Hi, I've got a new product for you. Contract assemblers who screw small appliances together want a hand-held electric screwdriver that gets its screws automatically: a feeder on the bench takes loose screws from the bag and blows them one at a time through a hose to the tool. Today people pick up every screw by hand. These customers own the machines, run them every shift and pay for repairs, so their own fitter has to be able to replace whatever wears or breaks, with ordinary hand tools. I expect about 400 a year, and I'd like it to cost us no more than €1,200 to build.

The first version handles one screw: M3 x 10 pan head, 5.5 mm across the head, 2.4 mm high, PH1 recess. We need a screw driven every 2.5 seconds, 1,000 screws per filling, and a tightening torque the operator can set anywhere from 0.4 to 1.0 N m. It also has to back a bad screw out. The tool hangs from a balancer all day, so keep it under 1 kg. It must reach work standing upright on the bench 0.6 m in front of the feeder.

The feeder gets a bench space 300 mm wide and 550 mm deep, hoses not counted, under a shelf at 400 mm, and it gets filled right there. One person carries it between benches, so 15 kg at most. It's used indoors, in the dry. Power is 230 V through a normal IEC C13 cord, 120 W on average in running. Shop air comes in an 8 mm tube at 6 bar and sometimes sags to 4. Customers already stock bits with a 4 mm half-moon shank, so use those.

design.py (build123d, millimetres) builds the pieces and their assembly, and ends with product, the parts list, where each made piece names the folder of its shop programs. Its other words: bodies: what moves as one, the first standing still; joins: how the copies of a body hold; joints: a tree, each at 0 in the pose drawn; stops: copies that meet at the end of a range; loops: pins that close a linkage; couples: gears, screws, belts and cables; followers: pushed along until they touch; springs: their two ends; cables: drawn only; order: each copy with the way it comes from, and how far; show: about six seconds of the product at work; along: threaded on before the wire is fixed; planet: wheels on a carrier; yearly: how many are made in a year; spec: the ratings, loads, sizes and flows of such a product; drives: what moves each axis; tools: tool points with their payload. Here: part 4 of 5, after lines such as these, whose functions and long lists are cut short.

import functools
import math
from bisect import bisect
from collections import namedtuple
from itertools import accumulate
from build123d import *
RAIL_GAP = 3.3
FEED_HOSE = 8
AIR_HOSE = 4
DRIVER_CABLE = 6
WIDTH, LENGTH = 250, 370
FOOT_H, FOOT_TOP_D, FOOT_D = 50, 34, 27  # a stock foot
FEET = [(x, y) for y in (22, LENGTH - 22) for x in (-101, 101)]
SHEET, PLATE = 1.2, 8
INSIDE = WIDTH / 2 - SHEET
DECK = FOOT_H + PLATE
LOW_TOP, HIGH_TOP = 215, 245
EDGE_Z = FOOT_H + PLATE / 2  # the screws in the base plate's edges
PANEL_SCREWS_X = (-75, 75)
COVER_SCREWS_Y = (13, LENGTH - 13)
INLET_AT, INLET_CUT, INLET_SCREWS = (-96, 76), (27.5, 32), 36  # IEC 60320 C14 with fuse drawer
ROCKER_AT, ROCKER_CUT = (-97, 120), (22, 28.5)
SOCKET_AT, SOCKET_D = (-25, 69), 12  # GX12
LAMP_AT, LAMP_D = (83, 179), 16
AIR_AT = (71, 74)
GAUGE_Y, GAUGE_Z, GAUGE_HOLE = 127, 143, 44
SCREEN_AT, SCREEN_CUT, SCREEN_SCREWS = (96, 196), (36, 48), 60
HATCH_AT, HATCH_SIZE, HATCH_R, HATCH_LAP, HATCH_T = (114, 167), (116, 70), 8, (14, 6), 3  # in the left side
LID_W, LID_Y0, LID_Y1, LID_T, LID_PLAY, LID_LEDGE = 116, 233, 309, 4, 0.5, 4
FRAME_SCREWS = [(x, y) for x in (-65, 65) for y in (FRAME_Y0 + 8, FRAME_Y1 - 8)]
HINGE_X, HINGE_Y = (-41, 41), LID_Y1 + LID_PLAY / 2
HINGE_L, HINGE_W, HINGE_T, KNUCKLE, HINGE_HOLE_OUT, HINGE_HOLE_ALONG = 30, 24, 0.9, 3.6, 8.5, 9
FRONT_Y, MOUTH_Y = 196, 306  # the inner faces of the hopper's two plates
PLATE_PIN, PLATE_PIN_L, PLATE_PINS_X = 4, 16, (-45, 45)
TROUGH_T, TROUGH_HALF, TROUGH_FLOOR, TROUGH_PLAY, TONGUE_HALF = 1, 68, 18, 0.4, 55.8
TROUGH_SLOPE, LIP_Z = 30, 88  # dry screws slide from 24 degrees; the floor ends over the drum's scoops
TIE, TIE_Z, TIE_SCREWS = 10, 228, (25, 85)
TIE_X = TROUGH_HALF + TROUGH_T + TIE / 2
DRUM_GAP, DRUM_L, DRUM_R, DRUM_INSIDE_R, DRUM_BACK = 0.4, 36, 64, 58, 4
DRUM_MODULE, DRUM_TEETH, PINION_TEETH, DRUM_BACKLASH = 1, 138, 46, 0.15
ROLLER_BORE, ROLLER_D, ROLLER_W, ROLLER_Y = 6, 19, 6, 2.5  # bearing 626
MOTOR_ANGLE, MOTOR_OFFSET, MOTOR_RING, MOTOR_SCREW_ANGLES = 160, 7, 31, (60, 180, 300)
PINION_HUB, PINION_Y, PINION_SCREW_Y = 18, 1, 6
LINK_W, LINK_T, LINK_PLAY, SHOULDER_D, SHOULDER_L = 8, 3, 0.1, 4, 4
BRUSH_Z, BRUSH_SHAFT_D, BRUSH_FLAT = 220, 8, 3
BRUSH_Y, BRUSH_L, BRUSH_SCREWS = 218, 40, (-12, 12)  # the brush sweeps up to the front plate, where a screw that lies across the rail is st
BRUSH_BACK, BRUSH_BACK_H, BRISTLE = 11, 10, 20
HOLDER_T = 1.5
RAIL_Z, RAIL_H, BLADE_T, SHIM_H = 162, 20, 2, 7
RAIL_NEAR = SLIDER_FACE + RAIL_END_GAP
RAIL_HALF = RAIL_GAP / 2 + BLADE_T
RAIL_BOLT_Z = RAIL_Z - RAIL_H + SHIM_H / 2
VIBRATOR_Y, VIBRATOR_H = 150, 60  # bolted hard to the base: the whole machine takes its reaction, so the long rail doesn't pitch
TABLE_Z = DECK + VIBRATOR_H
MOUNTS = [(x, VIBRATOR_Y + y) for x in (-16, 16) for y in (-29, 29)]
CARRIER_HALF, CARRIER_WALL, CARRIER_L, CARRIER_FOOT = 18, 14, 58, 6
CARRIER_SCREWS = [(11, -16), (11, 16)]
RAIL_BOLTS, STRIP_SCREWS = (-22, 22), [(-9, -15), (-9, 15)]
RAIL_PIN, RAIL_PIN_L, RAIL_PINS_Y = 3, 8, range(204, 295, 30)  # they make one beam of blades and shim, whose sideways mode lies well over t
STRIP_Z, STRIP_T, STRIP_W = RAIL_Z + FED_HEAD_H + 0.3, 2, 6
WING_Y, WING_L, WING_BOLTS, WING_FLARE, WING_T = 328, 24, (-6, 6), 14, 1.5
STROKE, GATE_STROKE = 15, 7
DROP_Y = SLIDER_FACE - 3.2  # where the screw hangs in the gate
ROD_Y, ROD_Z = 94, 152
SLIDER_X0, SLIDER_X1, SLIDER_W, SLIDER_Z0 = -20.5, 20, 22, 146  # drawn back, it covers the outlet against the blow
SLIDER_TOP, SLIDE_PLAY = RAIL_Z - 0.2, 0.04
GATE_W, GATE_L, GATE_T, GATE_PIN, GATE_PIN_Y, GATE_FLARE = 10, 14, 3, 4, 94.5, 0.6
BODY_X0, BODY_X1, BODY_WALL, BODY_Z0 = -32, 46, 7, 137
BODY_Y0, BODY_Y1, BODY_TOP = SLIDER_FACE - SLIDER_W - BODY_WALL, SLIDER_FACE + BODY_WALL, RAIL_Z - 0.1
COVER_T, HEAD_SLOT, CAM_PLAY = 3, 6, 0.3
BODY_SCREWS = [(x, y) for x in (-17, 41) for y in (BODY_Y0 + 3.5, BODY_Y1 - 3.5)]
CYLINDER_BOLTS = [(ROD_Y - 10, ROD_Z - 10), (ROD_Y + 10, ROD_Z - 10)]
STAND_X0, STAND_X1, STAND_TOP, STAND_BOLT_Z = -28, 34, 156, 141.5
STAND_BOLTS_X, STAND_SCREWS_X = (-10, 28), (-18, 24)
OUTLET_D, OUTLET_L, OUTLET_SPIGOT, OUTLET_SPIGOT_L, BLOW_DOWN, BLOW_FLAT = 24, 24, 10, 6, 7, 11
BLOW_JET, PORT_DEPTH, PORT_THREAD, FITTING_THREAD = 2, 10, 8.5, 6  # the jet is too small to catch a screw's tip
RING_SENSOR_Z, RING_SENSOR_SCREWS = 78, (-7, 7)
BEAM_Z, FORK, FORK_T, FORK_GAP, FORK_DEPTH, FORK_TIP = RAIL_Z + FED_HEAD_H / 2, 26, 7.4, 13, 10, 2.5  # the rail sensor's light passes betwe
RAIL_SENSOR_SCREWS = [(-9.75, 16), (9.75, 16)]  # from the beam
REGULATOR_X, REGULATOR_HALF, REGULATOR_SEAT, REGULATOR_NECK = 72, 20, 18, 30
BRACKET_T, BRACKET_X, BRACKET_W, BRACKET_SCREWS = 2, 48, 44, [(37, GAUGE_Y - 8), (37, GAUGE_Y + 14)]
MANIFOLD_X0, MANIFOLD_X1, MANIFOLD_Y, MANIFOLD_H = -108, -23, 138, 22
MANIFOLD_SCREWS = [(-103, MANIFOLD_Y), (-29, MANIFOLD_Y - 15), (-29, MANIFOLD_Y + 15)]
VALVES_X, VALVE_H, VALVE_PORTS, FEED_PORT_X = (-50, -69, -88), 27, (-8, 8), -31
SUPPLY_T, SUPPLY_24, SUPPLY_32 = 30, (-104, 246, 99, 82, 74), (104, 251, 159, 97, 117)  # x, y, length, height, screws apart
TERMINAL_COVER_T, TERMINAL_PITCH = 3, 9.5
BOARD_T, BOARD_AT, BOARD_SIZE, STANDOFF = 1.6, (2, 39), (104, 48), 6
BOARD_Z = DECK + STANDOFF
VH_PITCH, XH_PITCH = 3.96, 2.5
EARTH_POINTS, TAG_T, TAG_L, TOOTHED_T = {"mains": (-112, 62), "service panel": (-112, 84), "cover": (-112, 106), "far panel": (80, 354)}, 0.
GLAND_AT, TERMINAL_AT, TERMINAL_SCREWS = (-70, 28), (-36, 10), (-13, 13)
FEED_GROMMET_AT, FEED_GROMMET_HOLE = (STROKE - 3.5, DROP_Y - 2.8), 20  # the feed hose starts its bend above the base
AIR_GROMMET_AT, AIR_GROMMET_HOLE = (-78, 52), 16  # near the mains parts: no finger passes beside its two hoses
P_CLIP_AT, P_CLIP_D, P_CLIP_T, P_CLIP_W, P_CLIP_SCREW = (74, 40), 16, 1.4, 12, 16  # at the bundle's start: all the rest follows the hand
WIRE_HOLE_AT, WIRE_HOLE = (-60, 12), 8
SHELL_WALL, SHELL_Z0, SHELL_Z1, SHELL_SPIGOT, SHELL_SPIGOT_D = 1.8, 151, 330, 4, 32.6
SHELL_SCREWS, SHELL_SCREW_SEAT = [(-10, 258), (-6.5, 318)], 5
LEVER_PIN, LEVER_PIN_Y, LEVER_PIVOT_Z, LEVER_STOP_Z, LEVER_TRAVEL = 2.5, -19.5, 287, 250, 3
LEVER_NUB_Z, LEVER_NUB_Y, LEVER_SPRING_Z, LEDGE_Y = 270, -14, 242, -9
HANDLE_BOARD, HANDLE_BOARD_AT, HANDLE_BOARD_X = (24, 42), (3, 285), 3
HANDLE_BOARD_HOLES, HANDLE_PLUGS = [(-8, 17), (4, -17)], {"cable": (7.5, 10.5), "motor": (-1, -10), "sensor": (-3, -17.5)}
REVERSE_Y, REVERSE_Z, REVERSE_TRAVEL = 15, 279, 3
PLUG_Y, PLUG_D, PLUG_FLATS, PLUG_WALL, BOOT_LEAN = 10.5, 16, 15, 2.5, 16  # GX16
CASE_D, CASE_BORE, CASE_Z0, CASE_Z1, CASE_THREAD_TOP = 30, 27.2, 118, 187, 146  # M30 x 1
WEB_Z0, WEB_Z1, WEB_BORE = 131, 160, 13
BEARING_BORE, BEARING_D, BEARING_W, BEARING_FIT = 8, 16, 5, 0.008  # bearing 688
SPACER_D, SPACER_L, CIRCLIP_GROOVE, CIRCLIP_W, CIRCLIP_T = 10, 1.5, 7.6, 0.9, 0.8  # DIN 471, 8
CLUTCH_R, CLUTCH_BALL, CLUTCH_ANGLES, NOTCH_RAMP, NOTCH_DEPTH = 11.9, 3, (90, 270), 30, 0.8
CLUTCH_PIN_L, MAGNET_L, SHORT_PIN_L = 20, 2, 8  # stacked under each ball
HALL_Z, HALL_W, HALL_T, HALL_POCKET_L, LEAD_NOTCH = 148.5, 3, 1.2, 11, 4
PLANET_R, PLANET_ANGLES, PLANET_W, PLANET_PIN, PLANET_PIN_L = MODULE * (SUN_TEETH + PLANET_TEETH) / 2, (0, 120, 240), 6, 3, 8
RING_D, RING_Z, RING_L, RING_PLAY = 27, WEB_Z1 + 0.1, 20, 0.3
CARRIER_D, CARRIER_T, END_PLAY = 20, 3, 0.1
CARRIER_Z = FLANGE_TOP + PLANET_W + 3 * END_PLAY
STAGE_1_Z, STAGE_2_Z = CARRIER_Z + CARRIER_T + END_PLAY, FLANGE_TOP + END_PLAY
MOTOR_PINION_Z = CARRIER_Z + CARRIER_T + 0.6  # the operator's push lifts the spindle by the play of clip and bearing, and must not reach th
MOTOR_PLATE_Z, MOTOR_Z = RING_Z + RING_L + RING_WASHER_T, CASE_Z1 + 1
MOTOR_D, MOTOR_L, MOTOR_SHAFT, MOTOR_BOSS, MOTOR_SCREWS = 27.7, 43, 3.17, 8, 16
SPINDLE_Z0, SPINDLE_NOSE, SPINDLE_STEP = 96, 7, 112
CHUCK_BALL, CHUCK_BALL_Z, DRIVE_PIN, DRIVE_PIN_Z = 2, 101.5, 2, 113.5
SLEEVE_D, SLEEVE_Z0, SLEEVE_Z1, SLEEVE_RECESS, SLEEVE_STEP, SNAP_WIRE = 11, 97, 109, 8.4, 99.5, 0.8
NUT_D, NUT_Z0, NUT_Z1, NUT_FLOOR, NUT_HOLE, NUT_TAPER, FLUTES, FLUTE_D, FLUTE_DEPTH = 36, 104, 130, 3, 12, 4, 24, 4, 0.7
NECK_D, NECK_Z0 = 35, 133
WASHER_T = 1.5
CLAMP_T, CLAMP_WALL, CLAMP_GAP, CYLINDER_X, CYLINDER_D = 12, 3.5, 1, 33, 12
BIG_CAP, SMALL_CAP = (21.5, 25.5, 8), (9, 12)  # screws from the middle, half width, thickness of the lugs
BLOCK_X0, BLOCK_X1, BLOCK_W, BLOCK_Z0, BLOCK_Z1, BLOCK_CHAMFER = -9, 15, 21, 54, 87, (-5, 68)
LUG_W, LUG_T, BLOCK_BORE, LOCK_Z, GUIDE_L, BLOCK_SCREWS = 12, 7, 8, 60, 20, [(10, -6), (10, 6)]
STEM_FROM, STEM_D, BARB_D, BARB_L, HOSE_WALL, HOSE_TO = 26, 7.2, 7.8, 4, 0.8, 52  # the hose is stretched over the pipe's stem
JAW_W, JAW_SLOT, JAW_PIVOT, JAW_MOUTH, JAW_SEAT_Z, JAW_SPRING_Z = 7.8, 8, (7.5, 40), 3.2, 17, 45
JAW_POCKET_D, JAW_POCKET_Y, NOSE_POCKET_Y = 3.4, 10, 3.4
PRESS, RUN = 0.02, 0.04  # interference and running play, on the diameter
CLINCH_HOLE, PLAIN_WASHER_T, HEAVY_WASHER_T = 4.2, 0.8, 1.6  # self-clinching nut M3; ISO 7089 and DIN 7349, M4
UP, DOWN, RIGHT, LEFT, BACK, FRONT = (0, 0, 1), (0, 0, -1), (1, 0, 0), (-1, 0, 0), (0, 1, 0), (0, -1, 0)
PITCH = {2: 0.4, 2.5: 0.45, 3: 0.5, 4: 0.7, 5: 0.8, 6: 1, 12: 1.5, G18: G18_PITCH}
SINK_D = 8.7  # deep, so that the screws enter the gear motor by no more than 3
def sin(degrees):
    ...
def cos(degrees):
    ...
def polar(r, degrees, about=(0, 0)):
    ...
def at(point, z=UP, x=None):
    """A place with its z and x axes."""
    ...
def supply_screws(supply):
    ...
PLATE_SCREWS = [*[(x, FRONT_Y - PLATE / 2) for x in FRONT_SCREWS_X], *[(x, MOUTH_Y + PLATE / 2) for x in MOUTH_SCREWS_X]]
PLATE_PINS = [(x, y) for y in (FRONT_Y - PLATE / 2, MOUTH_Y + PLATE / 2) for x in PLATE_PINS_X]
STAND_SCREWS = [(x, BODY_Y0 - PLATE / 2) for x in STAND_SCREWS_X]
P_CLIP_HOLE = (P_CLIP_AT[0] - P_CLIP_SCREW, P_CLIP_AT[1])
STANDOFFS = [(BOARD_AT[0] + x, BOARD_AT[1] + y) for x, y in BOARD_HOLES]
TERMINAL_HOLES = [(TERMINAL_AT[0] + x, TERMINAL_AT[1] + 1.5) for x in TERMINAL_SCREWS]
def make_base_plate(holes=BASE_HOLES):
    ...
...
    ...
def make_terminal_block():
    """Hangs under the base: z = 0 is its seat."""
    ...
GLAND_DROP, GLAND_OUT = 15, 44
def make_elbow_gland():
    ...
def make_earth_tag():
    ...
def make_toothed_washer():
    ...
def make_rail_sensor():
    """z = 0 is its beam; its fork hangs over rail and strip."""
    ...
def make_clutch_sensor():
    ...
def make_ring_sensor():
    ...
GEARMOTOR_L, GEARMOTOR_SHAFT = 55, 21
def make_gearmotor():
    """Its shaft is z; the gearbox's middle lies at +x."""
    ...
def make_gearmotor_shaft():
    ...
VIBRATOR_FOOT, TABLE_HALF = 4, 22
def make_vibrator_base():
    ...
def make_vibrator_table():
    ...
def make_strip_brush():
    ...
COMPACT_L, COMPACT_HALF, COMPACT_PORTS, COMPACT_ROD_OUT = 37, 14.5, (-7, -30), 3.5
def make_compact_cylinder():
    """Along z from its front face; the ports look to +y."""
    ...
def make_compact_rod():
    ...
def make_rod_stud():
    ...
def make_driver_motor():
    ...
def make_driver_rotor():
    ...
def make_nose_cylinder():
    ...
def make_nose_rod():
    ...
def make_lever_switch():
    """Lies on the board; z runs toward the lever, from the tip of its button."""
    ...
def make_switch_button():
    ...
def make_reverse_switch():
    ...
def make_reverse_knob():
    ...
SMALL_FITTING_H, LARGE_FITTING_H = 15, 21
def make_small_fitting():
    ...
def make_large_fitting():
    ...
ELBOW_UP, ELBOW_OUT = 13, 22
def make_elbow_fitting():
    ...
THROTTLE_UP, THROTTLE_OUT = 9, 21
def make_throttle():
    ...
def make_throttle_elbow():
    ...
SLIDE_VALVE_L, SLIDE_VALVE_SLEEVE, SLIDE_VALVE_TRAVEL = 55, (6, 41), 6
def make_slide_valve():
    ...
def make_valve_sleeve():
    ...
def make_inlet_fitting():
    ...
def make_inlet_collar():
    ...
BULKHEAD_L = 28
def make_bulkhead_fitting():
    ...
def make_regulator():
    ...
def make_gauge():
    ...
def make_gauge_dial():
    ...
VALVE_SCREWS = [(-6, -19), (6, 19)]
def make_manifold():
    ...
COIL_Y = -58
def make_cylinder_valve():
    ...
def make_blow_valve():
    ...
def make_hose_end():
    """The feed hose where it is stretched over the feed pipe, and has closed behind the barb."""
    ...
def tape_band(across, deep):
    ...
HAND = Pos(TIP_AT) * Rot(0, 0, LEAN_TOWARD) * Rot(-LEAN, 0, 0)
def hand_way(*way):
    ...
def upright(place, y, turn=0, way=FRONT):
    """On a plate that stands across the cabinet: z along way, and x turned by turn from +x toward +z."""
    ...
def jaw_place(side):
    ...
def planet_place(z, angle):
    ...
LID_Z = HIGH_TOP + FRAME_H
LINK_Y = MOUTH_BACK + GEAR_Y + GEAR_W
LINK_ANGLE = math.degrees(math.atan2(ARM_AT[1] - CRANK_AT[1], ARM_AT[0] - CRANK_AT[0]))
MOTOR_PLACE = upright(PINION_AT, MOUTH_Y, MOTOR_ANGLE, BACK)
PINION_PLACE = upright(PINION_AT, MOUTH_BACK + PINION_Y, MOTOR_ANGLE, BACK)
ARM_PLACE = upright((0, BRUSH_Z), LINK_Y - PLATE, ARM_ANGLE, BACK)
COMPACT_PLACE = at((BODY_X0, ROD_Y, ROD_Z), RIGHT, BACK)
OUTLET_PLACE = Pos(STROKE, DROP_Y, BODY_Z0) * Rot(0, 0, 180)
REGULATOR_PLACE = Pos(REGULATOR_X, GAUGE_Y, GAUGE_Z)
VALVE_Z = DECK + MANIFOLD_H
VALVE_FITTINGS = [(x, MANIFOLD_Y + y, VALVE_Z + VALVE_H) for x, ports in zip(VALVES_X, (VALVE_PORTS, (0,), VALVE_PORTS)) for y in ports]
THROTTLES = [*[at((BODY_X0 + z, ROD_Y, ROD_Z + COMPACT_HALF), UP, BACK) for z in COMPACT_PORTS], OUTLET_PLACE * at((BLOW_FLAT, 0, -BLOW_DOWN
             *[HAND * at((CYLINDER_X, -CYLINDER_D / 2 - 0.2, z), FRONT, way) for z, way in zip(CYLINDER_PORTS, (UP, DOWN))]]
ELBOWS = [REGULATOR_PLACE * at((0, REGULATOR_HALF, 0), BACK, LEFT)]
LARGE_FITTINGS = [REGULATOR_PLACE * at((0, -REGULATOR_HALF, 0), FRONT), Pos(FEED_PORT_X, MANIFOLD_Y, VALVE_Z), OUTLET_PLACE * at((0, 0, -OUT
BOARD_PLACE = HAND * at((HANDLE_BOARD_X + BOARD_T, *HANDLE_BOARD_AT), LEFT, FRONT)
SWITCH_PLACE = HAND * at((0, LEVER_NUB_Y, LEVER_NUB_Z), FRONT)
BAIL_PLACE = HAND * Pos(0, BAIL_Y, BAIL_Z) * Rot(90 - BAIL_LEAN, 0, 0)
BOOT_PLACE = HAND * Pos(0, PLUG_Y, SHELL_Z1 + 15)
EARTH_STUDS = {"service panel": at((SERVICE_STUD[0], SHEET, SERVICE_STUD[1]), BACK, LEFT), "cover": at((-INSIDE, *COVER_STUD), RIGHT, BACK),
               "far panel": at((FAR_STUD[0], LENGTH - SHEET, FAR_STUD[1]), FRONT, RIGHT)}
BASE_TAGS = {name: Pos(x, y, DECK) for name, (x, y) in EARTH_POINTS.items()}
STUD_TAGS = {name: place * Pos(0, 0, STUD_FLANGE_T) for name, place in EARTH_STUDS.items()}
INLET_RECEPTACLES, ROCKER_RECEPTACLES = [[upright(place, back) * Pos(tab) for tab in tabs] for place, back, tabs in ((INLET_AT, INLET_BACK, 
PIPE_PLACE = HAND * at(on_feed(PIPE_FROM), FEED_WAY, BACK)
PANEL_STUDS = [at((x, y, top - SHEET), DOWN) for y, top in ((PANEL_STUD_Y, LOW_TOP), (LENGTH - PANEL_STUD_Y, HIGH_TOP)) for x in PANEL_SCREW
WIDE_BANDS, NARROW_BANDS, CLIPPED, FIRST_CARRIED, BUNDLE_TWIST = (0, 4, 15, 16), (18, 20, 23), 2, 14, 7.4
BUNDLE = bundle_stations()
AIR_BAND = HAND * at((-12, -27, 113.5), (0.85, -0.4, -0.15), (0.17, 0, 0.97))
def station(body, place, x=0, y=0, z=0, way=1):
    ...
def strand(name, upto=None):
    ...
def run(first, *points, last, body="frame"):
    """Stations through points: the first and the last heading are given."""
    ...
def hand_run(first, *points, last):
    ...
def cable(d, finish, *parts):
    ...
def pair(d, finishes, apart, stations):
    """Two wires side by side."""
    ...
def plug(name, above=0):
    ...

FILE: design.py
def handle_plug(name, aside=0, up=0):
    return HANDLE_BOARD_X, HANDLE_BOARD_AT[0] + HANDLE_PLUGS[name][0] + aside, HANDLE_BOARD_AT[1] + HANDLE_PLUGS[name][1] + up


def supply_terminal(supply, k, before=0):
    """k counts from the floor: L, N, earth, minus, plus."""
    return supply[0], supply[1] - supply[2] / 2 - before, DECK + 9 + TERMINAL_PITCH * k


def tag_end(place, way=1):
    """The mouth of a ring terminal; way 1 leads out of it."""
    return station("frame", place * at((0, -TAG_L, 2.4), FRONT), way=way)


def bond(name, *points):
    """The earth lead from the base to the stud of a panel or of the cover."""
    first, last = tag_end(BASE_TAGS[name]), tag_end(STUD_TAGS[name], -1)
    return cable(2.2, EARTH, run(first[2], first[1], *points, last[1], last=last[2]))


def throttle_port(k, way=-1, body="frame"):
    return station(body, THROTTLES[k] * at((THROTTLE_OUT, 0, THROTTLE_UP), RIGHT), z=-2, way=way)


def valve_port(k, above=0):
    return Vector(VALVE_FITTINGS[k]) + (0, 0, SMALL_FITTING_H - 2 + above)


DC, MAINS, EARTH = ("red plastic", "black plastic"), ("brown plastic", "blue plastic"), "#7ab317 plastic"
BLUE_HOSE, CLEAR_HOSE, BLACK_HOSE = "#1e9be8 plastic", "#e9edf5 plastic", "black plastic"
FEED_TOP = HAND * at(on_feed(HOSE_TO), FEED_WAY, BACK)
FEED_BEND, FEED_BEND_Z, FEED_BEND_TOWARD = 70, 78, 217  # the head has 0.7 of room in the hose, which flattens by 0.2 in this bend
BOOT_TOP = BOOT_PLACE * Rot(-BOOT_LEAN, 0, 0) * Pos(0, 0, BOOT_L)
AIR_X, AIR_Y = AIR_GROMMET_AT

def feed_bend(degrees):
    out = FEED_BEND * (1 - cos(degrees))
    return ["frame", [*polar(out, FEED_BEND_TOWARD, (STROKE, DROP_Y)), FEED_BEND_Z - FEED_BEND * sin(degrees)], [*polar(sin(degrees), FEED_BEND_TOWARD), -cos(degrees)]]


HOSES = [
    cable(FEED_HOSE, CLEAR_HOSE, [["frame", [STROKE, DROP_Y, BODY_Z0 - OUTLET_L - LARGE_FITTING_H + 2], DOWN], *map(feed_bend, (0, 20, 45, 70))],
          run((-0.13, -0.99, 0.05), (-56, 24, 9), (-42, -21, 22), last=(0.65, -0.65, 0.39)), strand("feed"), [station("nose", FEED_TOP, z=-1, way=-1)]),
    cable(AIR_HOSE, BLUE_HOSE, run(UP, valve_port(3), (-88, 112, 141), (-84, 72, 132), (AIR_X + 2.2, AIR_Y, 95), (AIR_X + 2.2, AIR_Y, DECK + 4), (AIR_X + 2.2, AIR_Y, FOOT_H - 4), (-60, 46, 25), (-47, 18, 16), (-35, -16, 25), last=(0.65, -0.65, 0.39)),
          strand("blue"), [station("handpiece", AIR_BAND, 2.1)], hand_run((1, 0, 0), (10, -29, 109), (25, -23, 120), (32, -17, 142), last=(0.1, 0.15, 1)), [throttle_port(4, body="handpiece")]),
    cable(AIR_HOSE, CLEAR_HOSE, run(UP, valve_port(4), (-93, 128, 146), (-90, 72, 139), (AIR_X - 2.2, AIR_Y, 95), (AIR_X - 2.2, AIR_Y, DECK + 4), (AIR_X - 2.2, AIR_Y, FOOT_H - 4), (-67, 42, 24), (-53, 15, 20), (-39, -19, 30), last=(0.65, -0.65, 0.39)),
          strand("clear"), [station("handpiece", AIR_BAND, -2.1)], hand_run((1, 0.2, 0.3), (12, -22, 118), last=(0.9, 0.3, 0.15)), [throttle_port(3, body="handpiece")]),
    cable(DRIVER_CABLE, "black rubber", run(FRONT, (GLAND_AT[0], GLAND_AT[1] - GLAND_OUT + 2, FOOT_H - GLAND_DROP), (-50, -38, 38), last=(1, -0.2, 0.1)), strand("cable", WIDE_BANDS[-1] + 1),
          run((-0.1, -1, 0.2), (46, 186, 326), last=(0.1, -1, 0.2), body="handpiece"), [station("handpiece", BOOT_TOP, z=-2, way=-1)]),
    cable(FEED_HOSE, BLUE_HOSE, run(BACK, (AIR_AT[0], SHEET + BULKHEAD_L - 2, AIR_AT[1]), (71.5, 60, 108.5), (REGULATOR_X, GAUGE_Y - REGULATOR_HALF - LARGE_FITTING_H + 2, GAUGE_Z), last=BACK)),
    cable(FEED_HOSE, BLUE_HOSE, run(LEFT, (REGULATOR_X - ELBOW_OUT + 2, GAUGE_Y + REGULATOR_HALF + ELBOW_UP, GAUGE_Z), (22, 156, 166), (-6, 148, 186), (-31, 140, 156), (FEED_PORT_X, MANIFOLD_Y, VALVE_Z + LARGE_FITTING_H - 2), last=DOWN)),
    cable(AIR_HOSE, BLACK_HOSE, run(UP, valve_port(0), (-42, 131, 158), last=(0.1, 0, 1)), [throttle_port(0)]),
    cable(AIR_HOSE, BLACK_HOSE, run(UP, valve_port(1), (-58, 144, 155), last=(-0.15, -0.2, 1)), [throttle_port(1)]),
    cable(AIR_HOSE, CLEAR_HOSE, run(UP, valve_port(2), (-64, 123, 137), (-44, 113, 127), (-31, 105, 106), (-18, 102, 95), last=RIGHT), [throttle_port(2)])]

INLET_TABS_Y, ROCKER_TABS_Y = INLET_BACK + RECEPTACLE_L, ROCKER_BACK + RECEPTACLE_L
MAINS_WIRE = 2.8  # double insulated, since low-voltage leads pass near
CORES_UP = [XH_PITCH * k for k in (-2.5, -0.5, 1, 2, 3)]  # along the handle board's plug: 32 V and return on two poles each, then enable, run and clutch
WIRES = [
    *pair(MAINS_WIRE, MAINS, (-12, 0, 0), run(BACK, (INLET_AT[0], INLET_TABS_Y, INLET_AT[1] + 2.5), (-96.5, 60, 97), (ROCKER_AT[0], ROCKER_TABS_Y, ROCKER_AT[1] - 5), last=FRONT)),
    cable(2.2, EARTH, run(BACK, (INLET_AT[0], INLET_TABS_Y, INLET_AT[1] + 6.5), (-103, 49, 88), (-113, 41, 84), (-114, 30, 72), (-113, 35, 62), tag_end(BASE_TAGS["mains"])[1], last=BACK)),
    cable(2.2, EARTH, run(FRONT, tag_end(BASE_TAGS["mains"])[1], (-119, 39, 68), (-120, 60, 84), (-116, 160, 86), supply_terminal(SUPPLY_24, 2), last=BACK)),
    cable(2.2, EARTH, run(FRONT, supply_terminal(SUPPLY_24, 2), (-90, 182, 88), (0, 183, 90), (70, 172, 88), (94, 156, 86), supply_terminal(SUPPLY_32, 2), last=BACK)),
    bond("service panel", (-104, 62, 68), (-92, 56, 72), (-76, 44, 84), (-66, 20, 82), (-62, 8, 80)),
    bond("cover", (-104, 84, 66), (-100, 80, 82), (-102, 74, 128), (-106, 54, 146), (-104, 48, 190), (-106, 30, 204), (-106, 13, 188), (-108, 14, 146), (-116, 22, 130)),  # long enough to lift the cover off
    bond("far panel", (76, 330, 63), (70, 337, 67), (71, 356, 71)),
    *[cable(MAINS_WIRE, finish, run(BACK, (ROCKER_AT[0] + x, ROCKER_TABS_Y, ROCKER_AT[1] + 5), (-110 + x / 2, 76, 114), (-112 + x / 2, 150, 96), supply_terminal(SUPPLY_24, k, 14), supply_terminal(SUPPLY_24, k), last=BACK)) for k, (finish, x) in enumerate(zip(MAINS, (5.5, -5.5)))],
    *[cable(MAINS_WIRE, finish, run(FRONT, supply_terminal(SUPPLY_24, k), (-90, 182, 70 + 8 * k), (0, 183, 80 + 4 * k), (70, 172, 70 + 8 * k), (94, 156, 67 + TERMINAL_PITCH * k), supply_terminal(SUPPLY_32, k), last=BACK)) for k, finish in enumerate(MAINS)],
    *[cable(1.8, finish, run(FRONT, supply_terminal(SUPPLY_24, k), (-102, 150, 92 + 5 * k), (-101, 72, 92 + 5 * k), (-62, 47 + 4 * k, 116 - 4 * k), Vector(plug("supply")) + (XH_PITCH * (3.5 - k), 0, 0), last=DOWN)) for k, finish in zip((4, 3), DC)],
    *[cable(1.8, finish, run(FRONT, supply_terminal(SUPPLY_32, k), (105, 110, 90 + 3 * k), (90, 44, 90 + 3 * k), (40, 34, 100 + 3 * k), (-22, 28, 100 + 3 * k), Vector(plug("driver supply")) + (VH_PITCH * (k - 3.5), 0, 0), last=DOWN)) for k, finish in zip((4, 3), DC)],
    cable(DRIVER_CABLE, "black rubber", run(UP, (*GLAND_AT, DECK), (-45, 25, 96), plug("driver"), last=DOWN)),
    *[wire for x, name, y in zip(VALVES_X, ("escapement valve", "blow valve", "nose valve"), (64, 60, 56))
      for wire in pair(1.4, DC, (2.5, 0, 0), run(FRONT, (x, MANIFOLD_Y + COIL_Y - 7, VALVE_Z + VALVE_H + 8), (x + 12, y, 114), (plug(name)[0] - 6, y / 2 + 30, 98), plug(name), last=DOWN))],
    *pair(1.4, DC, (2.5, 0, 0), run(RIGHT, (12, VIBRATOR_Y, 92), (34, 135, 96), (41, 90, 102), (36, 62, 102), plug("vibrator", 18), plug("vibrator"), last=DOWN)),
    *[cable(1.4, finish, run(FRONT, (MOTOR_PLACE * Pos(MOTOR_OFFSET, 11 * s, -GEARMOTOR_L - 6)).position, (-97, 196, 194 + s), (-90, 130, 207 + s), (-78, 66, 204 + s), (-26, 54, 164 + s), Vector(plug("drum motor", 30)) + (1.25 * s, 0, 0), Vector(plug("drum motor")) + (s, 0, 0), last=DOWN)) for s, finish in zip((-1, 1), DC)],
    *[cable(1.4, finish, run(BACK, (LAMP_AT[0] + 4 * s, 45, LAMP_AT[1]), (66, 60 + s, 172), (30 + 1.25 * s, 61, 130), Vector(plug("lamp")) + (1.25 * s, 0, 0), last=DOWN)) for s, finish in zip((-1, 1), DC)],
    cable(3, "grey plastic", run(FRONT, (SCREEN_AT[0], LENGTH - SHEET - 11, SCREEN_AT[1] - 23), (100, 325, 176), (104, 170, 186), (92, 84, 190), (46, 64, 140), plug("screen", 20), plug("screen"), last=DOWN)),
    cable(1.2, "grey plastic", run(BACK, (SOCKET_AT[0], SHEET + sum(GX12[2:]), SOCKET_AT[1]), (-24, 14, 76), (-12, 17, 85), plug("line socket", 11), plug("line socket"), last=DOWN)),
    cable(1.2, "grey plastic", run(LEFT, (TERMINAL_AT[0] - 10.2, WIRE_HOLE_AT[1], FOOT_H - 12), (*WIRE_HOLE_AT, FOOT_H - 3), (*WIRE_HOLE_AT, DECK + 4), (-44, 12, 86), (-12, 19, 92), plug("terminal"), last=DOWN)),
    cable(3, "black plastic", run(UP, (0, FRONT_Y - PLATE - FORK_T / 2, BEAM_Z - FORK_TIP + FORK), (4, 172, 201), (14, 120, 203), (12, 50, 170), plug("rail sensor", 40), plug("rail sensor"), last=DOWN)),
    cable(3, "black plastic", run(RIGHT, (STROKE + 12, 95, RING_SENSOR_Z), (42, 80, 82), (38, 44, 92), plug("ring sensor", 12), plug("ring sensor"), last=DOWN)),
    *[cable(1.4, finish, hand_run(DOWN, (0, PLUG_Y + 1.6 * s, SHELL_Z1 - PLUG_WALL - sum(GX16[2:])), (-4, PLUG_Y + 1.6 * s, 311), (-8 + up / 2, PLUG_Y + 1.6 * s, 302 + up / 2), handle_plug("cable", up=up), last=RIGHT))
      for s, up, finish in zip(range(-2, 3), CORES_UP, (*DC, "grey plastic", "white plastic", "yellow plastic"))],
    cable(0.3, "#c8802a plastic", hand_run(UP, (0, HALL_Y + 0.5, HALL_Z + HALL_W / 2), (0, HALL_Y + 0.6, SHELL_Z0 + 2), last=UP),  # flat, three tracks
          hand_run(UP, *[(0, CASE_D / 2 + 0.3, z) for z in (WEB_Z1, MOTOR_Z)], (0, MOTOR_D / 2 + 0.8, MOTOR_Z + MOTOR_L), last=UP), hand_run((-0.2, -0.3, 1), (-4, 10, 250), (-6, 2, 264), handle_plug("sensor"), last=RIGHT)),
    *[cable(1.4, finish, hand_run(UP, (9 * s, 3.5, MOTOR_Z + MOTOR_L + 5), (3 * s - 3, 4 + s, 250), (-9, 2 + 1.25 * s, 267), handle_plug("motor", 1.25 * s), last=RIGHT)) for s, finish in zip((1, -1), DC)]]


if __name__ == "__main__":
    cap, pan, button, set_screw = (functools.partial(make_screw, kind) for kind in ("cap", "pan", "button", "set"))
    foot, heavy_washer, bush, standoff, tie_bar, roller_sleeve = make_foot(), make_heavy_washer(), make_flanged_bush(), make_standoff(), make_tie_bar(), make_roller_sleeve()
    clinch_nut, clutch_magnet, spring_pin = make_clinch_nut(), make_clutch_magnet(), make_spring_pin()
    fixed_leaf, lid_leaf, blade, wing, shoulder_screw, cylinder_valve = make_fixed_leaf(), make_lid_leaf(), make_rail_blade(), make_catch_wing(), make_shoulder_screw(), make_cylinder_valve()
    jaw_screw, roller_spacer, lock_nut, weld_stud, earth_tag, toothed_washer = make_jaw_screw(), make_roller_spacer(), make_lock_nut(), make_weld_stud(), make_earth_tag(), make_toothed_washer()
    small_fitting, large_fitting, throttle, throttle_elbow = make_small_fitting(), make_large_fitting(), make_throttle(), make_throttle_elbow()
    planet, jaw, jaw_spring, wide_band, narrow_band = make_planet(), make_jaw(), make_jaw_spring(), tape_band(18, 14), tape_band(15, 11)
    rail_plane = lambda x: at((x, RAIL_NEAR, RAIL_Z - RAIL_H), RIGHT, BACK)
    assembly = Compound(children=[
        Location((0, 0, FOOT_H)) * make_base_plate(),  # Base plate-1
        *[Pos(x, y) * foot for x, y in FEET],  # Foot
        *[at((x, y, FOOT_H - 8), DOWN) * cap(6, 16) for x, y in FEET],  # Foot screw
        Location((*AIR_GROMMET_AT, FOOT_H)) * make_grommet(AIR_GROMMET_HOLE),  # Grommet-1
        Location((*FEED_GROMMET_AT, FOOT_H)) * make_grommet(FEED_GROMMET_HOLE),  # Large grommet-1
        Location((*WIRE_HOLE_AT, FOOT_H)) * make_grommet(WIRE_HOLE),  # Small grommet-1
        Location((*GLAND_AT, FOOT_H)) * make_elbow_gland(),  # Cable gland-1
        Location((*TERMINAL_AT, FOOT_H)) * make_terminal_block(),  # Terminal block-1
        *[at((x, y, FOOT_H - 3), DOWN) * cap(3, 10) for x, y in TERMINAL_HOLES],  # Terminal screw
        at((*P_CLIP_AT, FOOT_H), DOWN, LEFT) * make_p_clip(),  # Bundle clip-1
        at((*P_CLIP_HOLE, FOOT_H - P_CLIP_LEGS), DOWN) * make_plain_washer(),  # Clip washer-1
        at((*P_CLIP_HOLE, FOOT_H - P_CLIP_LEGS - PLAIN_WASHER_T), DOWN) * cap(4, 10),  # Clip screw-1
        *[place * earth_tag for place in (*BASE_TAGS.values(), *STUD_TAGS.values())],  # Earth tag
        *[place * Pos(0, 0, TAG_T) * toothed_washer for place in (*BASE_TAGS.values(), *STUD_TAGS.values())],  # Toothed washer
        *[place * Pos(0, 0, TAG_T + TOOTHED_T) * pan(4, 8) for place in BASE_TAGS.values()],  # Earth screw
        *[place * Pos(0, 0, TAG_T + TOOTHED_T) * make_nut(4) for place in STUD_TAGS.values()],  # Earth nut
        EARTH_STUDS["service panel"] * weld_stud,  # Stainless earth stud-1
        *[EARTH_STUDS[name] * weld_stud for name in ("cover", "far panel")],  # Earth stud
        *[place * weld_stud for place in PANEL_STUDS],  # Panel stud
        Location() * make_cover_top(),  # Cover top-1
        at((INSIDE, 0, 0), RIGHT, BACK) * make_right_side(),  # Right side-1
        at((-WIDTH / 2, 0, 0), RIGHT, BACK) * make_left_side(),  # Left side-1
        *[at((-INSIDE, y, z), RIGHT) * clinch_nut for y, z in HATCH_SCREWS],  # Hatch nut
        at((-WIDTH / 2 - HATCH_T, 0, 0), RIGHT, BACK) * make_hatch(),  # Hatch-1
        *[at((-WIDTH / 2 - HATCH_T, y, z), LEFT) * button(3, 8) for y, z in HATCH_SCREWS],  # Hatch screw
        *[at((s * WIDTH / 2, y, EDGE_Z), (s, 0, 0)) * button(3, 8) for s in (1, -1) for y in COVER_SCREWS_Y],  # Cover screw
        Location((0, 0, HIGH_TOP)) * make_lid_frame(),  # Lid frame-1
        *[at((x, y, HIGH_TOP - SHEET), DOWN) * pan(2.2, 6.5) for x, y in FRAME_SCREWS],  # Frame screw
        Location((0, 0, LID_Z - LID_T)) * make_lid(),  # Lid-1
        *[Pos(x, HINGE_Y, LID_Z) * fixed_leaf for x in HINGE_X],  # Fixed leaf
        *[Pos(x, HINGE_Y, LID_Z) * lid_leaf for x in HINGE_X],  # Lid leaf
        *[Pos(x, y, LID_Z + HINGE_T) * button(2.5, 8) for x, y in hinge_holes(1) + hinge_holes(-1)],  # Hinge screw
        *[at((x, y, LID_Z - LID_T), DOWN) * make_nut(2.5) for x, y in hinge_holes(-1)],  # Hinge nut
        Location() * make_service_panel(),  # Service panel-1
        Location((0, LENGTH, 0), (0, 0, 180)) * make_far_panel(),  # Far panel-1
        *[upright((x, EDGE_Z), y, 0, way) * pan(3, 8) for y, way in ((0, FRONT), (LENGTH, BACK)) for x in PANEL_SCREWS_X],  # Panel screw
        upright(INLET_AT, 0) * make_mains_inlet(),  # Mains inlet-1
        *[upright(INLET_AT, -3) * Pos(s * INLET_SCREWS / 2, 0) * make_screw("countersunk", 3, 8) for s in (-1, 1)],  # Inlet screw
        *[upright(INLET_AT, SHEET, 0, BACK) * Pos(s * INLET_SCREWS / 2, 0) * Rot(0, 0, 30) * make_nut(3) for s in (-1, 1)],  # Inlet nut
        upright(ROCKER_AT, 0) * make_rocker_case(),  # Mains switch-1
        upright(ROCKER_AT, 0) * make_rocker(),  # Mains rocker-1
        *[place * make_receptacle(4.8) for place in INLET_RECEPTACLES],  # Inlet receptacle
        *[place * make_receptacle(6.3) for place in ROCKER_RECEPTACLES],  # Switch receptacle
        upright(SOCKET_AT, SHEET) * make_line_socket(),  # Line socket-1
        upright(SOCKET_AT, 0, 30) * make_nut(SOCKET_D, 14, GX_NUT_T),  # Socket nut-1
        upright(LAMP_AT, 0) * make_lamp_body(),  # Alarm lamp-1
        upright(LAMP_AT, 0) * make_lamp_lens(),  # Lamp lens-1
        upright(LAMP_AT, SHEET, 0, BACK) * make_nut(LAMP_D, 19, 5),  # Lamp nut-1
        upright(AIR_AT, 0) * make_slide_valve(),  # Slide valve-1
        upright(AIR_AT, 0) * make_valve_sleeve(),  # Valve sleeve-1
        upright(AIR_AT, -SLIDE_VALVE_L, 15) * make_inlet_fitting(),  # Air inlet-1
        upright(AIR_AT, -SLIDE_VALVE_L) * make_inlet_collar(),  # Inlet collar-1
        upright(AIR_AT, SHEET, 0, BACK) * make_bulkhead_fitting(),  # Bulkhead fitting-1
        upright(SCREEN_AT, LENGTH, 180, BACK) * make_touch_screen(),  # Touch screen-1
        *[upright(SCREEN_AT, LENGTH, 0, BACK) * Pos(0, s * SCREEN_SCREWS / 2) * pan(3, 5) for s in (-1, 1)],  # Screen screw
        Location((*SUPPLY_24[:2], DECK)) * make_feeder_supply(),  # Feeder supply-1
        Location((*SUPPLY_32[:2], DECK)) * make_driver_supply(),  # Driver supply-1
        *[at((x, y, FOOT_H), DOWN) * cap(3, 12) for x, y in supply_screws(SUPPLY_24) + supply_screws(SUPPLY_32)],  # Supply screw
        *[Pos(x, y, DECK) * standoff for x, y in STANDOFFS],  # Standoff
        Location((*BOARD_AT, BOARD_Z)) * make_controller_board(),  # Controller board-1
        *[Pos(x, y, BOARD_Z + BOARD_T) * pan(3, 5) for x, y in STANDOFFS],  # Board screw
        Location((0, GAUGE_Y, DECK)) * make_regulator_bracket(),  # Regulator bracket-1
        *[Pos(x, y, DECK + BRACKET_T) * cap(4, 10) for x, y in BRACKET_SCREWS],  # Bracket screw
        REGULATOR_PLACE * make_regulator(),  # Filter regulator-1
        REGULATOR_PLACE * Pos(0, 0, REGULATOR_SEAT + BRACKET_T) * make_nut(REGULATOR_NECK, 34, 6),  # Regulator nut-1
        REGULATOR_PLACE * at((REGULATOR_HALF, 0, 0), RIGHT) * make_gauge(),  # Gauge-1
        REGULATOR_PLACE * at((REGULATOR_HALF, 0, 0), RIGHT) * make_gauge_dial(),  # Gauge dial-1
        ELBOWS[0] * make_elbow_fitting(),  # Elbow fitting-1
        *[place * large_fitting for place in LARGE_FITTINGS],  # Large fitting
        Location((0, MANIFOLD_Y, DECK)) * make_manifold(),  # Manifold-1
        *[Pos(x, y, VALVE_Z) * cap(4, 30) for x, y in MANIFOLD_SCREWS],  # Manifold screw
        *[Pos(x, MANIFOLD_Y, VALVE_Z) * cylinder_valve for x in VALVES_X[::2]],  # Cylinder valve
        Location((VALVES_X[1], MANIFOLD_Y, VALVE_Z)) * make_blow_valve(),  # Blow valve-1
        *[Pos(x + u, MANIFOLD_Y + v, VALVE_Z + VALVE_H) * cap(3, 32) for x in VALVES_X for u, v in VALVE_SCREWS],  # Valve screw
        *[Pos(place) * small_fitting for place in VALVE_FITTINGS],  # Small fitting
        *[place * throttle for place in THROTTLES],  # Throttle
        *[place * throttle_elbow for place in THROTTLES],  # Throttle elbow
        upright((0, 0), FRONT_Y) * make_front_plate(),  # Front plate-1
        upright((0, 0), MOUTH_BACK) * make_mouth_plate(),  # Mouth plate-1
        upright((0, 0), BODY_Y0) * make_escapement_stand(),  # Escapement stand-1
        *[Pos(x, y, FOOT_H) * make_dowel(PLATE_PIN, PLATE_PIN_L) for x, y in PLATE_PINS],  # Plate pin
        *[at((x, y, z), DOWN) * cap(4, 16) for places, z in ((PLATE_SCREWS, FOOT_H), (STAND_SCREWS, FOOT_H - HEAVY_WASHER_T)) for x, y in places],  # Upright screw
        *[at((x, y, FOOT_H), DOWN) * heavy_washer for x, y in STAND_SCREWS],  # Upright washer
        *[upright((s * TIE_X, TIE_Z), MOUTH_Y) * tie_bar for s in (-1, 1)],  # Tie bar
        *[upright((s * TIE_X, TIE_Z), y, 0, way) * cap(4, 16) for y, way in ((FRONT_Y - PLATE, FRONT), (MOUTH_BACK, BACK)) for s in (-1, 1)],  # Tie screw
        Location((0, MOUTH_BACK, LIP_Z)) * make_trough(),  # Trough-1
        *[at((s * TROUGH_HALF, MOUTH_Y - y, TIE_Z), (-s, 0, 0)) * clinch_nut for s in (-1, 1) for y in TIE_SCREWS],  # Trough nut
        *[at((s * (TIE_X + TIE / 2), MOUTH_Y - y, TIE_Z), (s, 0, 0)) * cap(3, 14) for s in (-1, 1) for y in TIE_SCREWS],  # Trough screw
        upright(DRUM_AT, MOUTH_BACK + DRUM_GAP, MOTOR_ANGLE + 180 / DRUM_TEETH, BACK) * make_drum(),  # Drum-1
        *[upright(p, MOUTH_BACK, 0, BACK) * roller_sleeve for p in ROLLERS_AT],  # Roller sleeve
        *[upright(p, MOUTH_BACK, 0, BACK) * roller_spacer for p in ROLLERS_AT],  # Roller spacer
        *[upright(p, MOUTH_BACK + ROLLER_Y, 0, BACK) * make_inner_ring(ROLLER_BORE, ROLLER_D, ROLLER_W) for p in ROLLERS_AT],  # Roller inner ring
        *[upright(p, MOUTH_BACK + ROLLER_Y, 0, BACK) * make_outer_ring(ROLLER_BORE, ROLLER_D, ROLLER_W) for p in ROLLERS_AT],  # Roller outer ring
        *[upright(p, MOUTH_Y) * cap(4, 16) for p in ROLLERS_AT],  # Roller screw
        MOTOR_PLACE * make_gearmotor(),  # Drum motor-1
        MOTOR_PLACE * make_gearmotor_shaft(),  # Drum motor shaft-1
        *[upright(p, MOUTH_BACK - (SINK_D - 2.24 * 3) / 2, 0, BACK) * make_screw("countersunk", 3, 10) for p in MOTOR_HOLES],  # Drum motor screw
        PINION_PLACE * make_pinion(),  # Pinion-1
        PINION_PLACE * at((2.5 + 6, 0, PINION_SCREW_Y - PINION_Y), RIGHT) * set_screw(4, 6),  # Pinion screw-1
        upright(CRANK_AT, LINK_Y + (SHOULDER_L - LINK_T) / 2, LINK_ANGLE, BACK) * make_link(),  # Link-1
        *[upright(p, LINK_Y, 0, BACK) * shoulder_screw for p in (CRANK_AT, ARM_AT)],  # Link screw
        ARM_PLACE * make_brush_arm(),  # Brush arm-1
        ARM_PLACE * at((0, SHAFT_KEY + 4, PLATE / 2), BACK) * set_screw(3, 4),  # Arm screw-1
        upright((0, BRUSH_Z), SHAFT_Y0, 90, BACK) * make_brush_shaft(),  # Brush shaft-1
        *[upright((0, BRUSH_Z), y, 0, way) * bush for y, way in ((FRONT_Y - PLATE, FRONT), (MOUTH_BACK, BACK))],  # Brush bush
        *[upright((0, BRUSH_Z), SHAFT_Y0 + z + (CLIP_W - CLIP_T) / 2, -90, BACK) * make_e_clip() for z in SHAFT_CLIPS],  # Shaft clip
        Location((0, BRUSH_Y, BRUSH_Z)) * make_brush_holder(),  # Brush holder-1
        *[Pos(0, BRUSH_Y + y, BRUSH_Z + BRUSH_FLAT + HOLDER_T) * cap(3, 8) for y in BRUSH_SCREWS],  # Holder screw
        Location((0, BRUSH_Y, BRUSH_Z + BRUSH_TOP)) * make_strip_brush(),  # Brush-1
        *[at((BRUSH_BACK / 2 + 1.5 + HOLDER_T, BRUSH_Y + y, BRUSH_Z + BRUSH_BOLT_Z), RIGHT) * pan(3, 8) for y in BRUSH_SCREWS],  # Brush screw
        Location((0, VIBRATOR_Y, DECK)) * make_vibrator_base(),  # Vibrator-1
        Location((0, VIBRATOR_Y, DECK)) * make_vibrator_table(),  # Vibrator table-1
        *[Pos(x, y, DECK + VIBRATOR_FOOT) * cap(4, 12) for x, y in MOUNTS],  # Mount screw
        Location((0, VIBRATOR_Y, TABLE_Z)) * make_rail_carrier(),  # Rail carrier-1
        *[Pos(x, VIBRATOR_Y + y, TABLE_Z + CARRIER_FOOT) * cap(4, 12) for x, y in CARRIER_SCREWS],  # Carrier screw
        *[rail_plane(x) * blade for x in (-RAIL_HALF, RAIL_GAP / 2)],  # Rail blade
        rail_plane(-RAIL_GAP / 2) * make_rail_shim(),  # Rail shim-1
        *[at((-RAIL_PIN_L / 2, y, RAIL_BOLT_Z), RIGHT) * spring_pin for y in RAIL_PINS_Y],  # Rail pin
        *[at((RAIL_HALF, VIBRATOR_Y + y, RAIL_BOLT_Z), RIGHT) * cap(3, 14) for y in RAIL_BOLTS],  # Rail screw
        *[Pos(0, WING_Y, RAIL_Z - RAIL_H) * Rot(0, 0, turn) * wing for turn in (0, 180)],  # Catch wing
        *[at((RAIL_HALF + WING_T, WING_Y + y, RAIL_BOLT_Z), RIGHT) * cap(3, 16) for y in WING_BOLTS],  # Wing screw
        *[at((-RAIL_HALF - WING_T, WING_Y + y, RAIL_BOLT_Z), LEFT) * lock_nut for y in WING_BOLTS],  # Wing lock nut

        Location((0, VIBRATOR_Y, STRIP_Z)) * make_hold_down_strip(),  # Hold-down strip-1
        *[Pos(x, VIBRATOR_Y + y, STRIP_Z + STRIP_T) * cap(3, 8) for x, y in STRIP_SCREWS],  # Strip screw
        Location((0, FRONT_Y - PLATE, BEAM_Z)) * make_rail_sensor(),  # Rail sensor-1
        *[upright((x, BEAM_Z + z), FRONT_Y - PLATE - FORK_T) * cap(3, 14) for x, z in RAIL_SENSOR_SCREWS],  # Rail sensor screw
        Location((0, 0, BODY_Z0)) * make_escapement_body(),  # Escapement body-1
        *[upright((x, STAND_BOLT_Z), BODY_Y0 - PLATE) * heavy_washer for x in STAND_BOLTS_X],  # Stand washer
        *[upright((x, STAND_BOLT_Z), BODY_Y0 - PLATE - HEAVY_WASHER_T) * cap(4, 16) for x in STAND_BOLTS_X],  # Stand screw
        Location((0, 0, SLIDER_Z0 + SLIDE_PLAY)) * make_slider(),  # Slider-1
        Location((0, 0, SLIDER_TOP - GATE_T)) * make_gate(),  # Gate-1
        Location((0, GATE_PIN_Y, SLIDER_TOP - GATE_T + 0.1)) * make_dowel(GATE_PIN, 10),  # Gate pin-1
        Location((0, 0, BODY_TOP)) * make_escapement_cover(),  # Escapement cover-1
        *[Pos(x, y, BODY_TOP + COVER_T) * cap(3, 8) for x, y in BODY_SCREWS],  # Escapement screw
        COMPACT_PLACE * make_compact_cylinder(),  # Escapement cylinder-1
        COMPACT_PLACE * make_compact_rod(),  # Escapement rod-1
        COMPACT_PLACE * Pos(0, 0, COMPACT_ROD_OUT) * make_rod_stud(),  # Rod stud-1
        *[at((BODY_X0 - COMPACT_L, y, z), LEFT) * cap(3, 45) for y, z in CYLINDER_BOLTS],  # Cylinder bolt
        at((SLIDER_X1 + STROKE + 20, ROD_Y, ROD_Z), RIGHT) * set_screw(4, 20),  # Stop screw-1
        at((BODY_X1, ROD_Y, ROD_Z), RIGHT) * make_nut(4),  # Stop nut-1
        OUTLET_PLACE * make_outlet(),  # Outlet-1
        OUTLET_PLACE * Pos(0, 0, FITTING_THREAD - OUTLET_L) * make_outlet_ring(),  # Outlet ring-1
        at((STROKE, DROP_Y + (OUTLET_SPIGOT - RUN) / 2 + 5, BODY_Z0 + OUTLET_SPIGOT_L / 2), BACK) * set_screw(3, 5),  # Outlet screw-1
        Location((STROKE, DROP_Y, RING_SENSOR_Z)) * make_ring_sensor(),  # Ring sensor-1
        *[upright((STROKE + x, RING_SENSOR_Z), BODY_Y0 - PLATE) * cap(3, 14) for x in RING_SENSOR_SCREWS],  # Ring sensor screw
        HAND * make_left_shell(),  # Left shell-1
        HAND * make_right_shell(),  # Right shell-1
        *[HAND * at((-SHELL_SCREW_SEAT, y, z), LEFT) * pan(2.9, 13) for y, z in SHELL_SCREWS],  # Shell screw
        HAND * make_lever(),  # Lever-1
        *[HAND * at((-10, LEVER_PIN_Y, z), RIGHT) * make_dowel(LEVER_PIN, 20) for z in (LEVER_PIVOT_Z, LEVER_STOP_Z)],  # Lever pin
        HAND * at((0, LEVER_SPRING_Y, LEVER_SPRING_Z), BACK) * make_lever_spring(),  # Lever spring-1
        BOARD_PLACE * make_handle_board(),  # Handle board-1
        *[BOARD_PLACE * Pos(-y, z, BOARD_T) * pan(2.2, 6.5) for y, z in HANDLE_BOARD_HOLES],  # Handle board screw
        SWITCH_PLACE * make_lever_switch(),  # Lever switch-1
        SWITCH_PLACE * make_switch_button(),  # Switch button-1
        HAND * Pos(0, REVERSE_Y, REVERSE_Z) * make_reverse_switch(),  # Reversing switch-1
        HAND * Pos(0, REVERSE_Y, REVERSE_Z) * make_reverse_knob(),  # Reversing knob-1
        HAND * Pos(0, PLUG_Y, SHELL_Z1 - PLUG_WALL) * make_driver_socket(),  # Driver socket-1
        HAND * Pos(0, PLUG_Y, SHELL_Z1) * make_nut(PLUG_D, 18, GX_NUT_T),  # Driver socket nut-1
        HAND * Pos(0, PLUG_Y, SHELL_Z1) * make_plug_nut(),  # Driver plug-1
        BOOT_PLACE * make_plug_boot(),  # Plug boot-1
        BAIL_PLACE * make_bail(),  # Bail-1
        HAND * Pos(0, 0, MOTOR_Z) * make_driver_motor(),  # Driver motor-1
        HAND * Pos(0, 0, MOTOR_Z) * make_driver_rotor(),  # Driver rotor-1
        HAND * make_motor_plate(),  # Motor plate-1
        *[HAND * at((0, s * MOTOR_SCREWS / 2, MOTOR_SCREW_Z), DOWN) * cap(2.5, 8) for s in (-1, 1)],  # Driver motor screw
        HAND * Pos(0, 0, RING_Z + RING_L) * make_ring_washer(),  # Ring washer-1
        HAND * Pos(0, 0, MOTOR_PINION_Z) * make_motor_pinion(),  # Motor pinion-1
        HAND * Pos(0, 0, CARRIER_Z) * make_first_carrier(),  # First carrier-1
        HAND * Pos(0, 0, STAGE_2_Z) * make_second_sun(),  # Second sun-1
        *[planet_place(z, a) * planet for z in (STAGE_1_Z, STAGE_2_Z) for a in PLANET_ANGLES],  # Planet
        *[planet_place(z - END_PLAY - CARRIER_T, a) * make_dowel(PLANET_PIN, PLANET_PIN_L) for z in (STAGE_1_Z, STAGE_2_Z) for a in PLANET_ANGLES],  # Planet pin
        HAND * Pos(0, 0, RING_Z) * make_ring_gear(),  # Ring gear-1
        HAND * make_gear_case(),  # Gear case-1
        HAND * Pos(0, HALL_Y, HALL_Z) * make_clutch_sensor(),  # Clutch sensor-1
        *[HAND * Pos(0, 0, z) * make_inner_ring(BEARING_BORE, BEARING_D, BEARING_W) for z in (WEB_Z1 - BEARING_W, WEB_Z0)],  # Spindle inner ring
        *[HAND * Pos(0, 0, z) * make_outer_ring(BEARING_BORE, BEARING_D, BEARING_W) for z in (WEB_Z1 - BEARING_W, WEB_Z0)],  # Spindle outer ring
        HAND * make_spindle(),  # Spindle-1
        HAND * Pos(0, 0, WEB_Z0 - SPACER_L) * make_spindle_spacer(),  # Spindle spacer-1
        HAND * Pos(0, 0, CIRCLIP_Z) * make_circlip(),  # Spindle clip-1
        HAND * at((-3, DRIVE_PIN_Y, DRIVE_PIN_Z), RIGHT) * make_dowel(DRIVE_PIN, 6),  # Drive pin-1
        *[HAND * Pos(*polar((SPINDLE_NOSE - CHUCK_BALL) / 2, a), CHUCK_BALL_Z) * make_ball(CHUCK_BALL) for a in PLANET_ANGLES],  # Chuck ball
        HAND * make_chuck_sleeve(),  # Chuck sleeve-1
        HAND * Pos(0, 0, SLEEVE_Z1) * make_chuck_spring(),  # Chuck spring-1
        HAND * Pos(0, 0, SNAP_Z) * make_snap_ring(),  # Snap ring-1
        HAND * make_bit(),  # Bit-1
        *[HAND * Pos(*polar(CLUTCH_R, a), BALL_Z) * make_ball(CLUTCH_BALL) for a in CLUTCH_ANGLES],  # Clutch ball
        *[HAND * Pos(*polar(CLUTCH_R, a), CLUTCH_PIN_Z) * make_dowel(CLUTCH_BALL, CLUTCH_PIN_L) for a in CLUTCH_ANGLES],  # Clutch pin
        *[HAND * Pos(*polar(CLUTCH_R, a), SHORT_PIN_Z - MAGNET_L) * clutch_magnet for a in CLUTCH_ANGLES],  # Clutch magnet
        *[HAND * Pos(*polar(CLUTCH_R, a), SHORT_PIN_Z) * make_dowel(CLUTCH_BALL, SHORT_PIN_L) for a in CLUTCH_ANGLES],  # Short clutch pin
        HAND * Pos(0, 0, CLUTCH_PIN_Z - WASHER_T) * make_thrust_washer(),  # Thrust washer-1
        HAND * Pos(0, 0, NUT_Z0 + NUT_FLOOR) * make_clutch_spring(),  # Clutch spring-1
        HAND * make_torque_nut(),  # Torque nut-1
        HAND * make_neck_ring(),  # Neck ring-1
        HAND * Pos(0, 0, NECK_Z0 + 0.5) * make_clamp(),  # Clamp-1
        HAND * Pos(0, 0, NECK_Z0 + 0.5) * Rot(0, 0, 180) * make_driver_cap(),  # Driver cap-1
        HAND * Pos(CYLINDER_X, 0, NECK_Z0 + 0.5) * make_cylinder_cap(),  # Cylinder cap-1
        *[HAND * at((-DRIVER_CAP_SEAT, s * BIG_CAP[0], NECK_Z0 + 0.5 + CLAMP_T / 2), LEFT) * cap(4, 20) for s in (-1, 1)],  # Driver cap screw
        *[HAND * at((CYLINDER_X + CYLINDER_CAP_SEAT, s * SMALL_CAP[0], NECK_Z0 + 0.5 + CLAMP_T / 2), RIGHT) * cap(3, 14) for s in (-1, 1)],  # Cylinder cap screw
        HAND * Pos(CYLINDER_X, 0) * make_nose_cylinder(),  # Nose cylinder-1
        HAND * Pos(CYLINDER_X, 0) * make_nose_rod(),  # Nose rod-1
        *[HAND * Pos(CYLINDER_X, 0, z) * make_nut(4) for z in (BLOCK_Z0 + LUG_T, BLOCK_Z0 - NUTS[4][1])],  # Rod nut
        HAND * make_nose_block(),  # Nose block-1
        HAND * Pos(0, 0, BLOCK_Z1 - GUIDE_L) * make_guide_sleeve(),  # Guide sleeve-1
        HAND * Pos(0, 0, BLOCK_Z1) * make_nose_plate(),  # Nose plate-1
        *[HAND * Pos(x, y, BLOCK_Z1 + SHEET) * button(2.5, 6) for x, y in BLOCK_SCREWS],  # Nose plate screw
        HAND * make_nose_body(),  # Nose body-1
        HAND * at((0, -(BLOCK_BORE - RUN) / 2 - 5, LOCK_Z), FRONT) * set_screw(4, 5),  # Lock screw-1
        PIPE_PLACE * make_feed_pipe(),  # Feed pipe-1
        PIPE_PLACE * make_hose_end(),  # Feed hose end-1
        *[jaw_place(s) * jaw for s in (1, -1)],  # Jaw
        *[HAND * at((JAW_SLOT / 2, s * JAW_PIVOT[0], JAW_PIVOT[1]), LEFT) * jaw_screw for s in (1, -1)],  # Jaw screw
        *[HAND * at((0, s * NOSE_POCKET_Y, JAW_SPRING_Z), (0, s, 0)) * jaw_spring for s in (1, -1)],  # Jaw spring
        *[BUNDLE[k][1] * wide_band for k in WIDE_BANDS],  # Wide tape band
        *[BUNDLE[k][1] * narrow_band for k in NARROW_BANDS],  # Narrow tape band
        AIR_BAND * tape_band(9.4, 5.4),  # Small tape band-1
    ])

# ---------------------------------------------------------------- the product
def made(name, material, finish, **more):
    return {name: {"folder": name.lower().replace(" ", "_").replace("-", "_"), "material": material, "finish": finish, **more}}


def bought(name, what, finish=None, material=None, grams=None, threads=None, **more):
    words = {"bought": what, "finish": finish, "material": material, "grams": grams, "threads": threads, **more}
    return {name: {key: value for key, value in words.items() if value is not None}}


def thread(male, d, start, end, pitch=None):
    start, end = [(0, 0, p) if isinstance(p, (int, float)) else tuple(p) for p in (start, end)]
    return {"male": male, "d": d, "pitch": pitch or PITCH[d], "from": start, "to": end}


def tapped(holes):
    return [thread(False, h.d, h.at, Vector(h.at) + Vector(h.along) * h.depth) for h in holes if h.kind == "tap"]


def some(name, *numbers):
    """Copies 1 to n, or those listed."""
    return [f"{name}-{k}" for k in (range(1, numbers[0] + 1) if len(numbers) == 1 else numbers)]


def one(*names):
    return [f"{name}-1" for name in names]


def put(copies, way, travel=40):
    return {"put": [copies] if isinstance(copies, str) else copies, "from": list(way), "travel": travel}


def put_in_hand(copies, way, travel=40):
    return put(copies, hand_way(*way), travel)


def earthing(stud, k, way):
    return [put(copy, way) for copy in (stud, f"Earth tag-{len(BASE_TAGS) + k}", f"Toothed washer-{len(BASE_TAGS) + k}", f"Earth nut-{k}")]


def hinge(name, on, moves, point, axis, span=None, **more):
    return {"name": name, "type": "hinge", "on": on, "moves": moves, "at": list(point), "axis": list(axis), **({"range": span} if span else {}), **more}


def slide(name, on, moves, point, axis, span, **more):
    return {**hinge(name, on, moves, point, axis, span, **more), "type": "slide"}


def across(place, y):
    return place[0], y, place[1]


ALUMINIUM, STAINLESS, STEEL, ALLOY, TOOL, FREE_CUTTING = "aluminium 6061-T6", "stainless steel 304", "steel DC01", "alloy steel 42CrMo4", "tool steel O1", "free-cutting steel 11SMnPb30"
WHITE, ANODISED, GREEN, BLACK, NICKEL, BLACK_METAL = "#f1f0f4 paint", "#1b1b1e anodised aluminium", "#17635c plastic", "black plastic", "chrome", "blackened steel"
TOOL_AXIS = hand_way(*UP)
GEARMOTOR, VIBRATOR = "37GB spur gear motor, 24 V 8 W, 60 rpm, 0.5 N m", "linear feeder drive: solenoid actuator 24 V 6 W on two leaf springs"
COMPACT, PEN, DRIVER_MOTOR = "compact air cylinder 16 x 15, 29 square, holes 20 apart, inside thread M4", "pen air cylinder 10 x 50, rod thread M4", "brushed DC motor 28 x 43, 32 V 60 W, 17600 rpm"
ROCKER, SLIDE_VALVE, THROTTLE = "lit rocker switch 31 x 25, 2-pole, 16 A, 230 V", "hand slide valve 3/2, G1/4, 10 bar", "speed control elbow M5, 4 mm tube, throttles both ways, 10 bar"
BUTT_HINGE, GAUGE, LAMP, PLUG = "butt hinge 30 x 24, stainless", "Y40Z pressure gauge, 10 bar, G1/8 at the back", "buzzer lamp 16 mm, red LED, 24 V 0.5 W", "GX16 cable plug, 5 pins, 5 A, with boot"
INLET_FITTING, MICROSWITCH, SLIDE_SWITCH = "PC8-02 push-in fitting, G1/4 to 8 mm tube, 10 bar", "long-travel microswitch 13.3 x 7 x 5.3, switches at 0.8 of 2.1, 1 A, side PCB pins", "slide switch 12 x 6, changeover, side PCB pins"
WELD_STUD, HEAVY_WASHER = "weld stud M4 x 8, ISO 13918 PT, steel 4.8, copper plated", "heavy washer DIN 7349, 4.3 x 12 x 1.6"
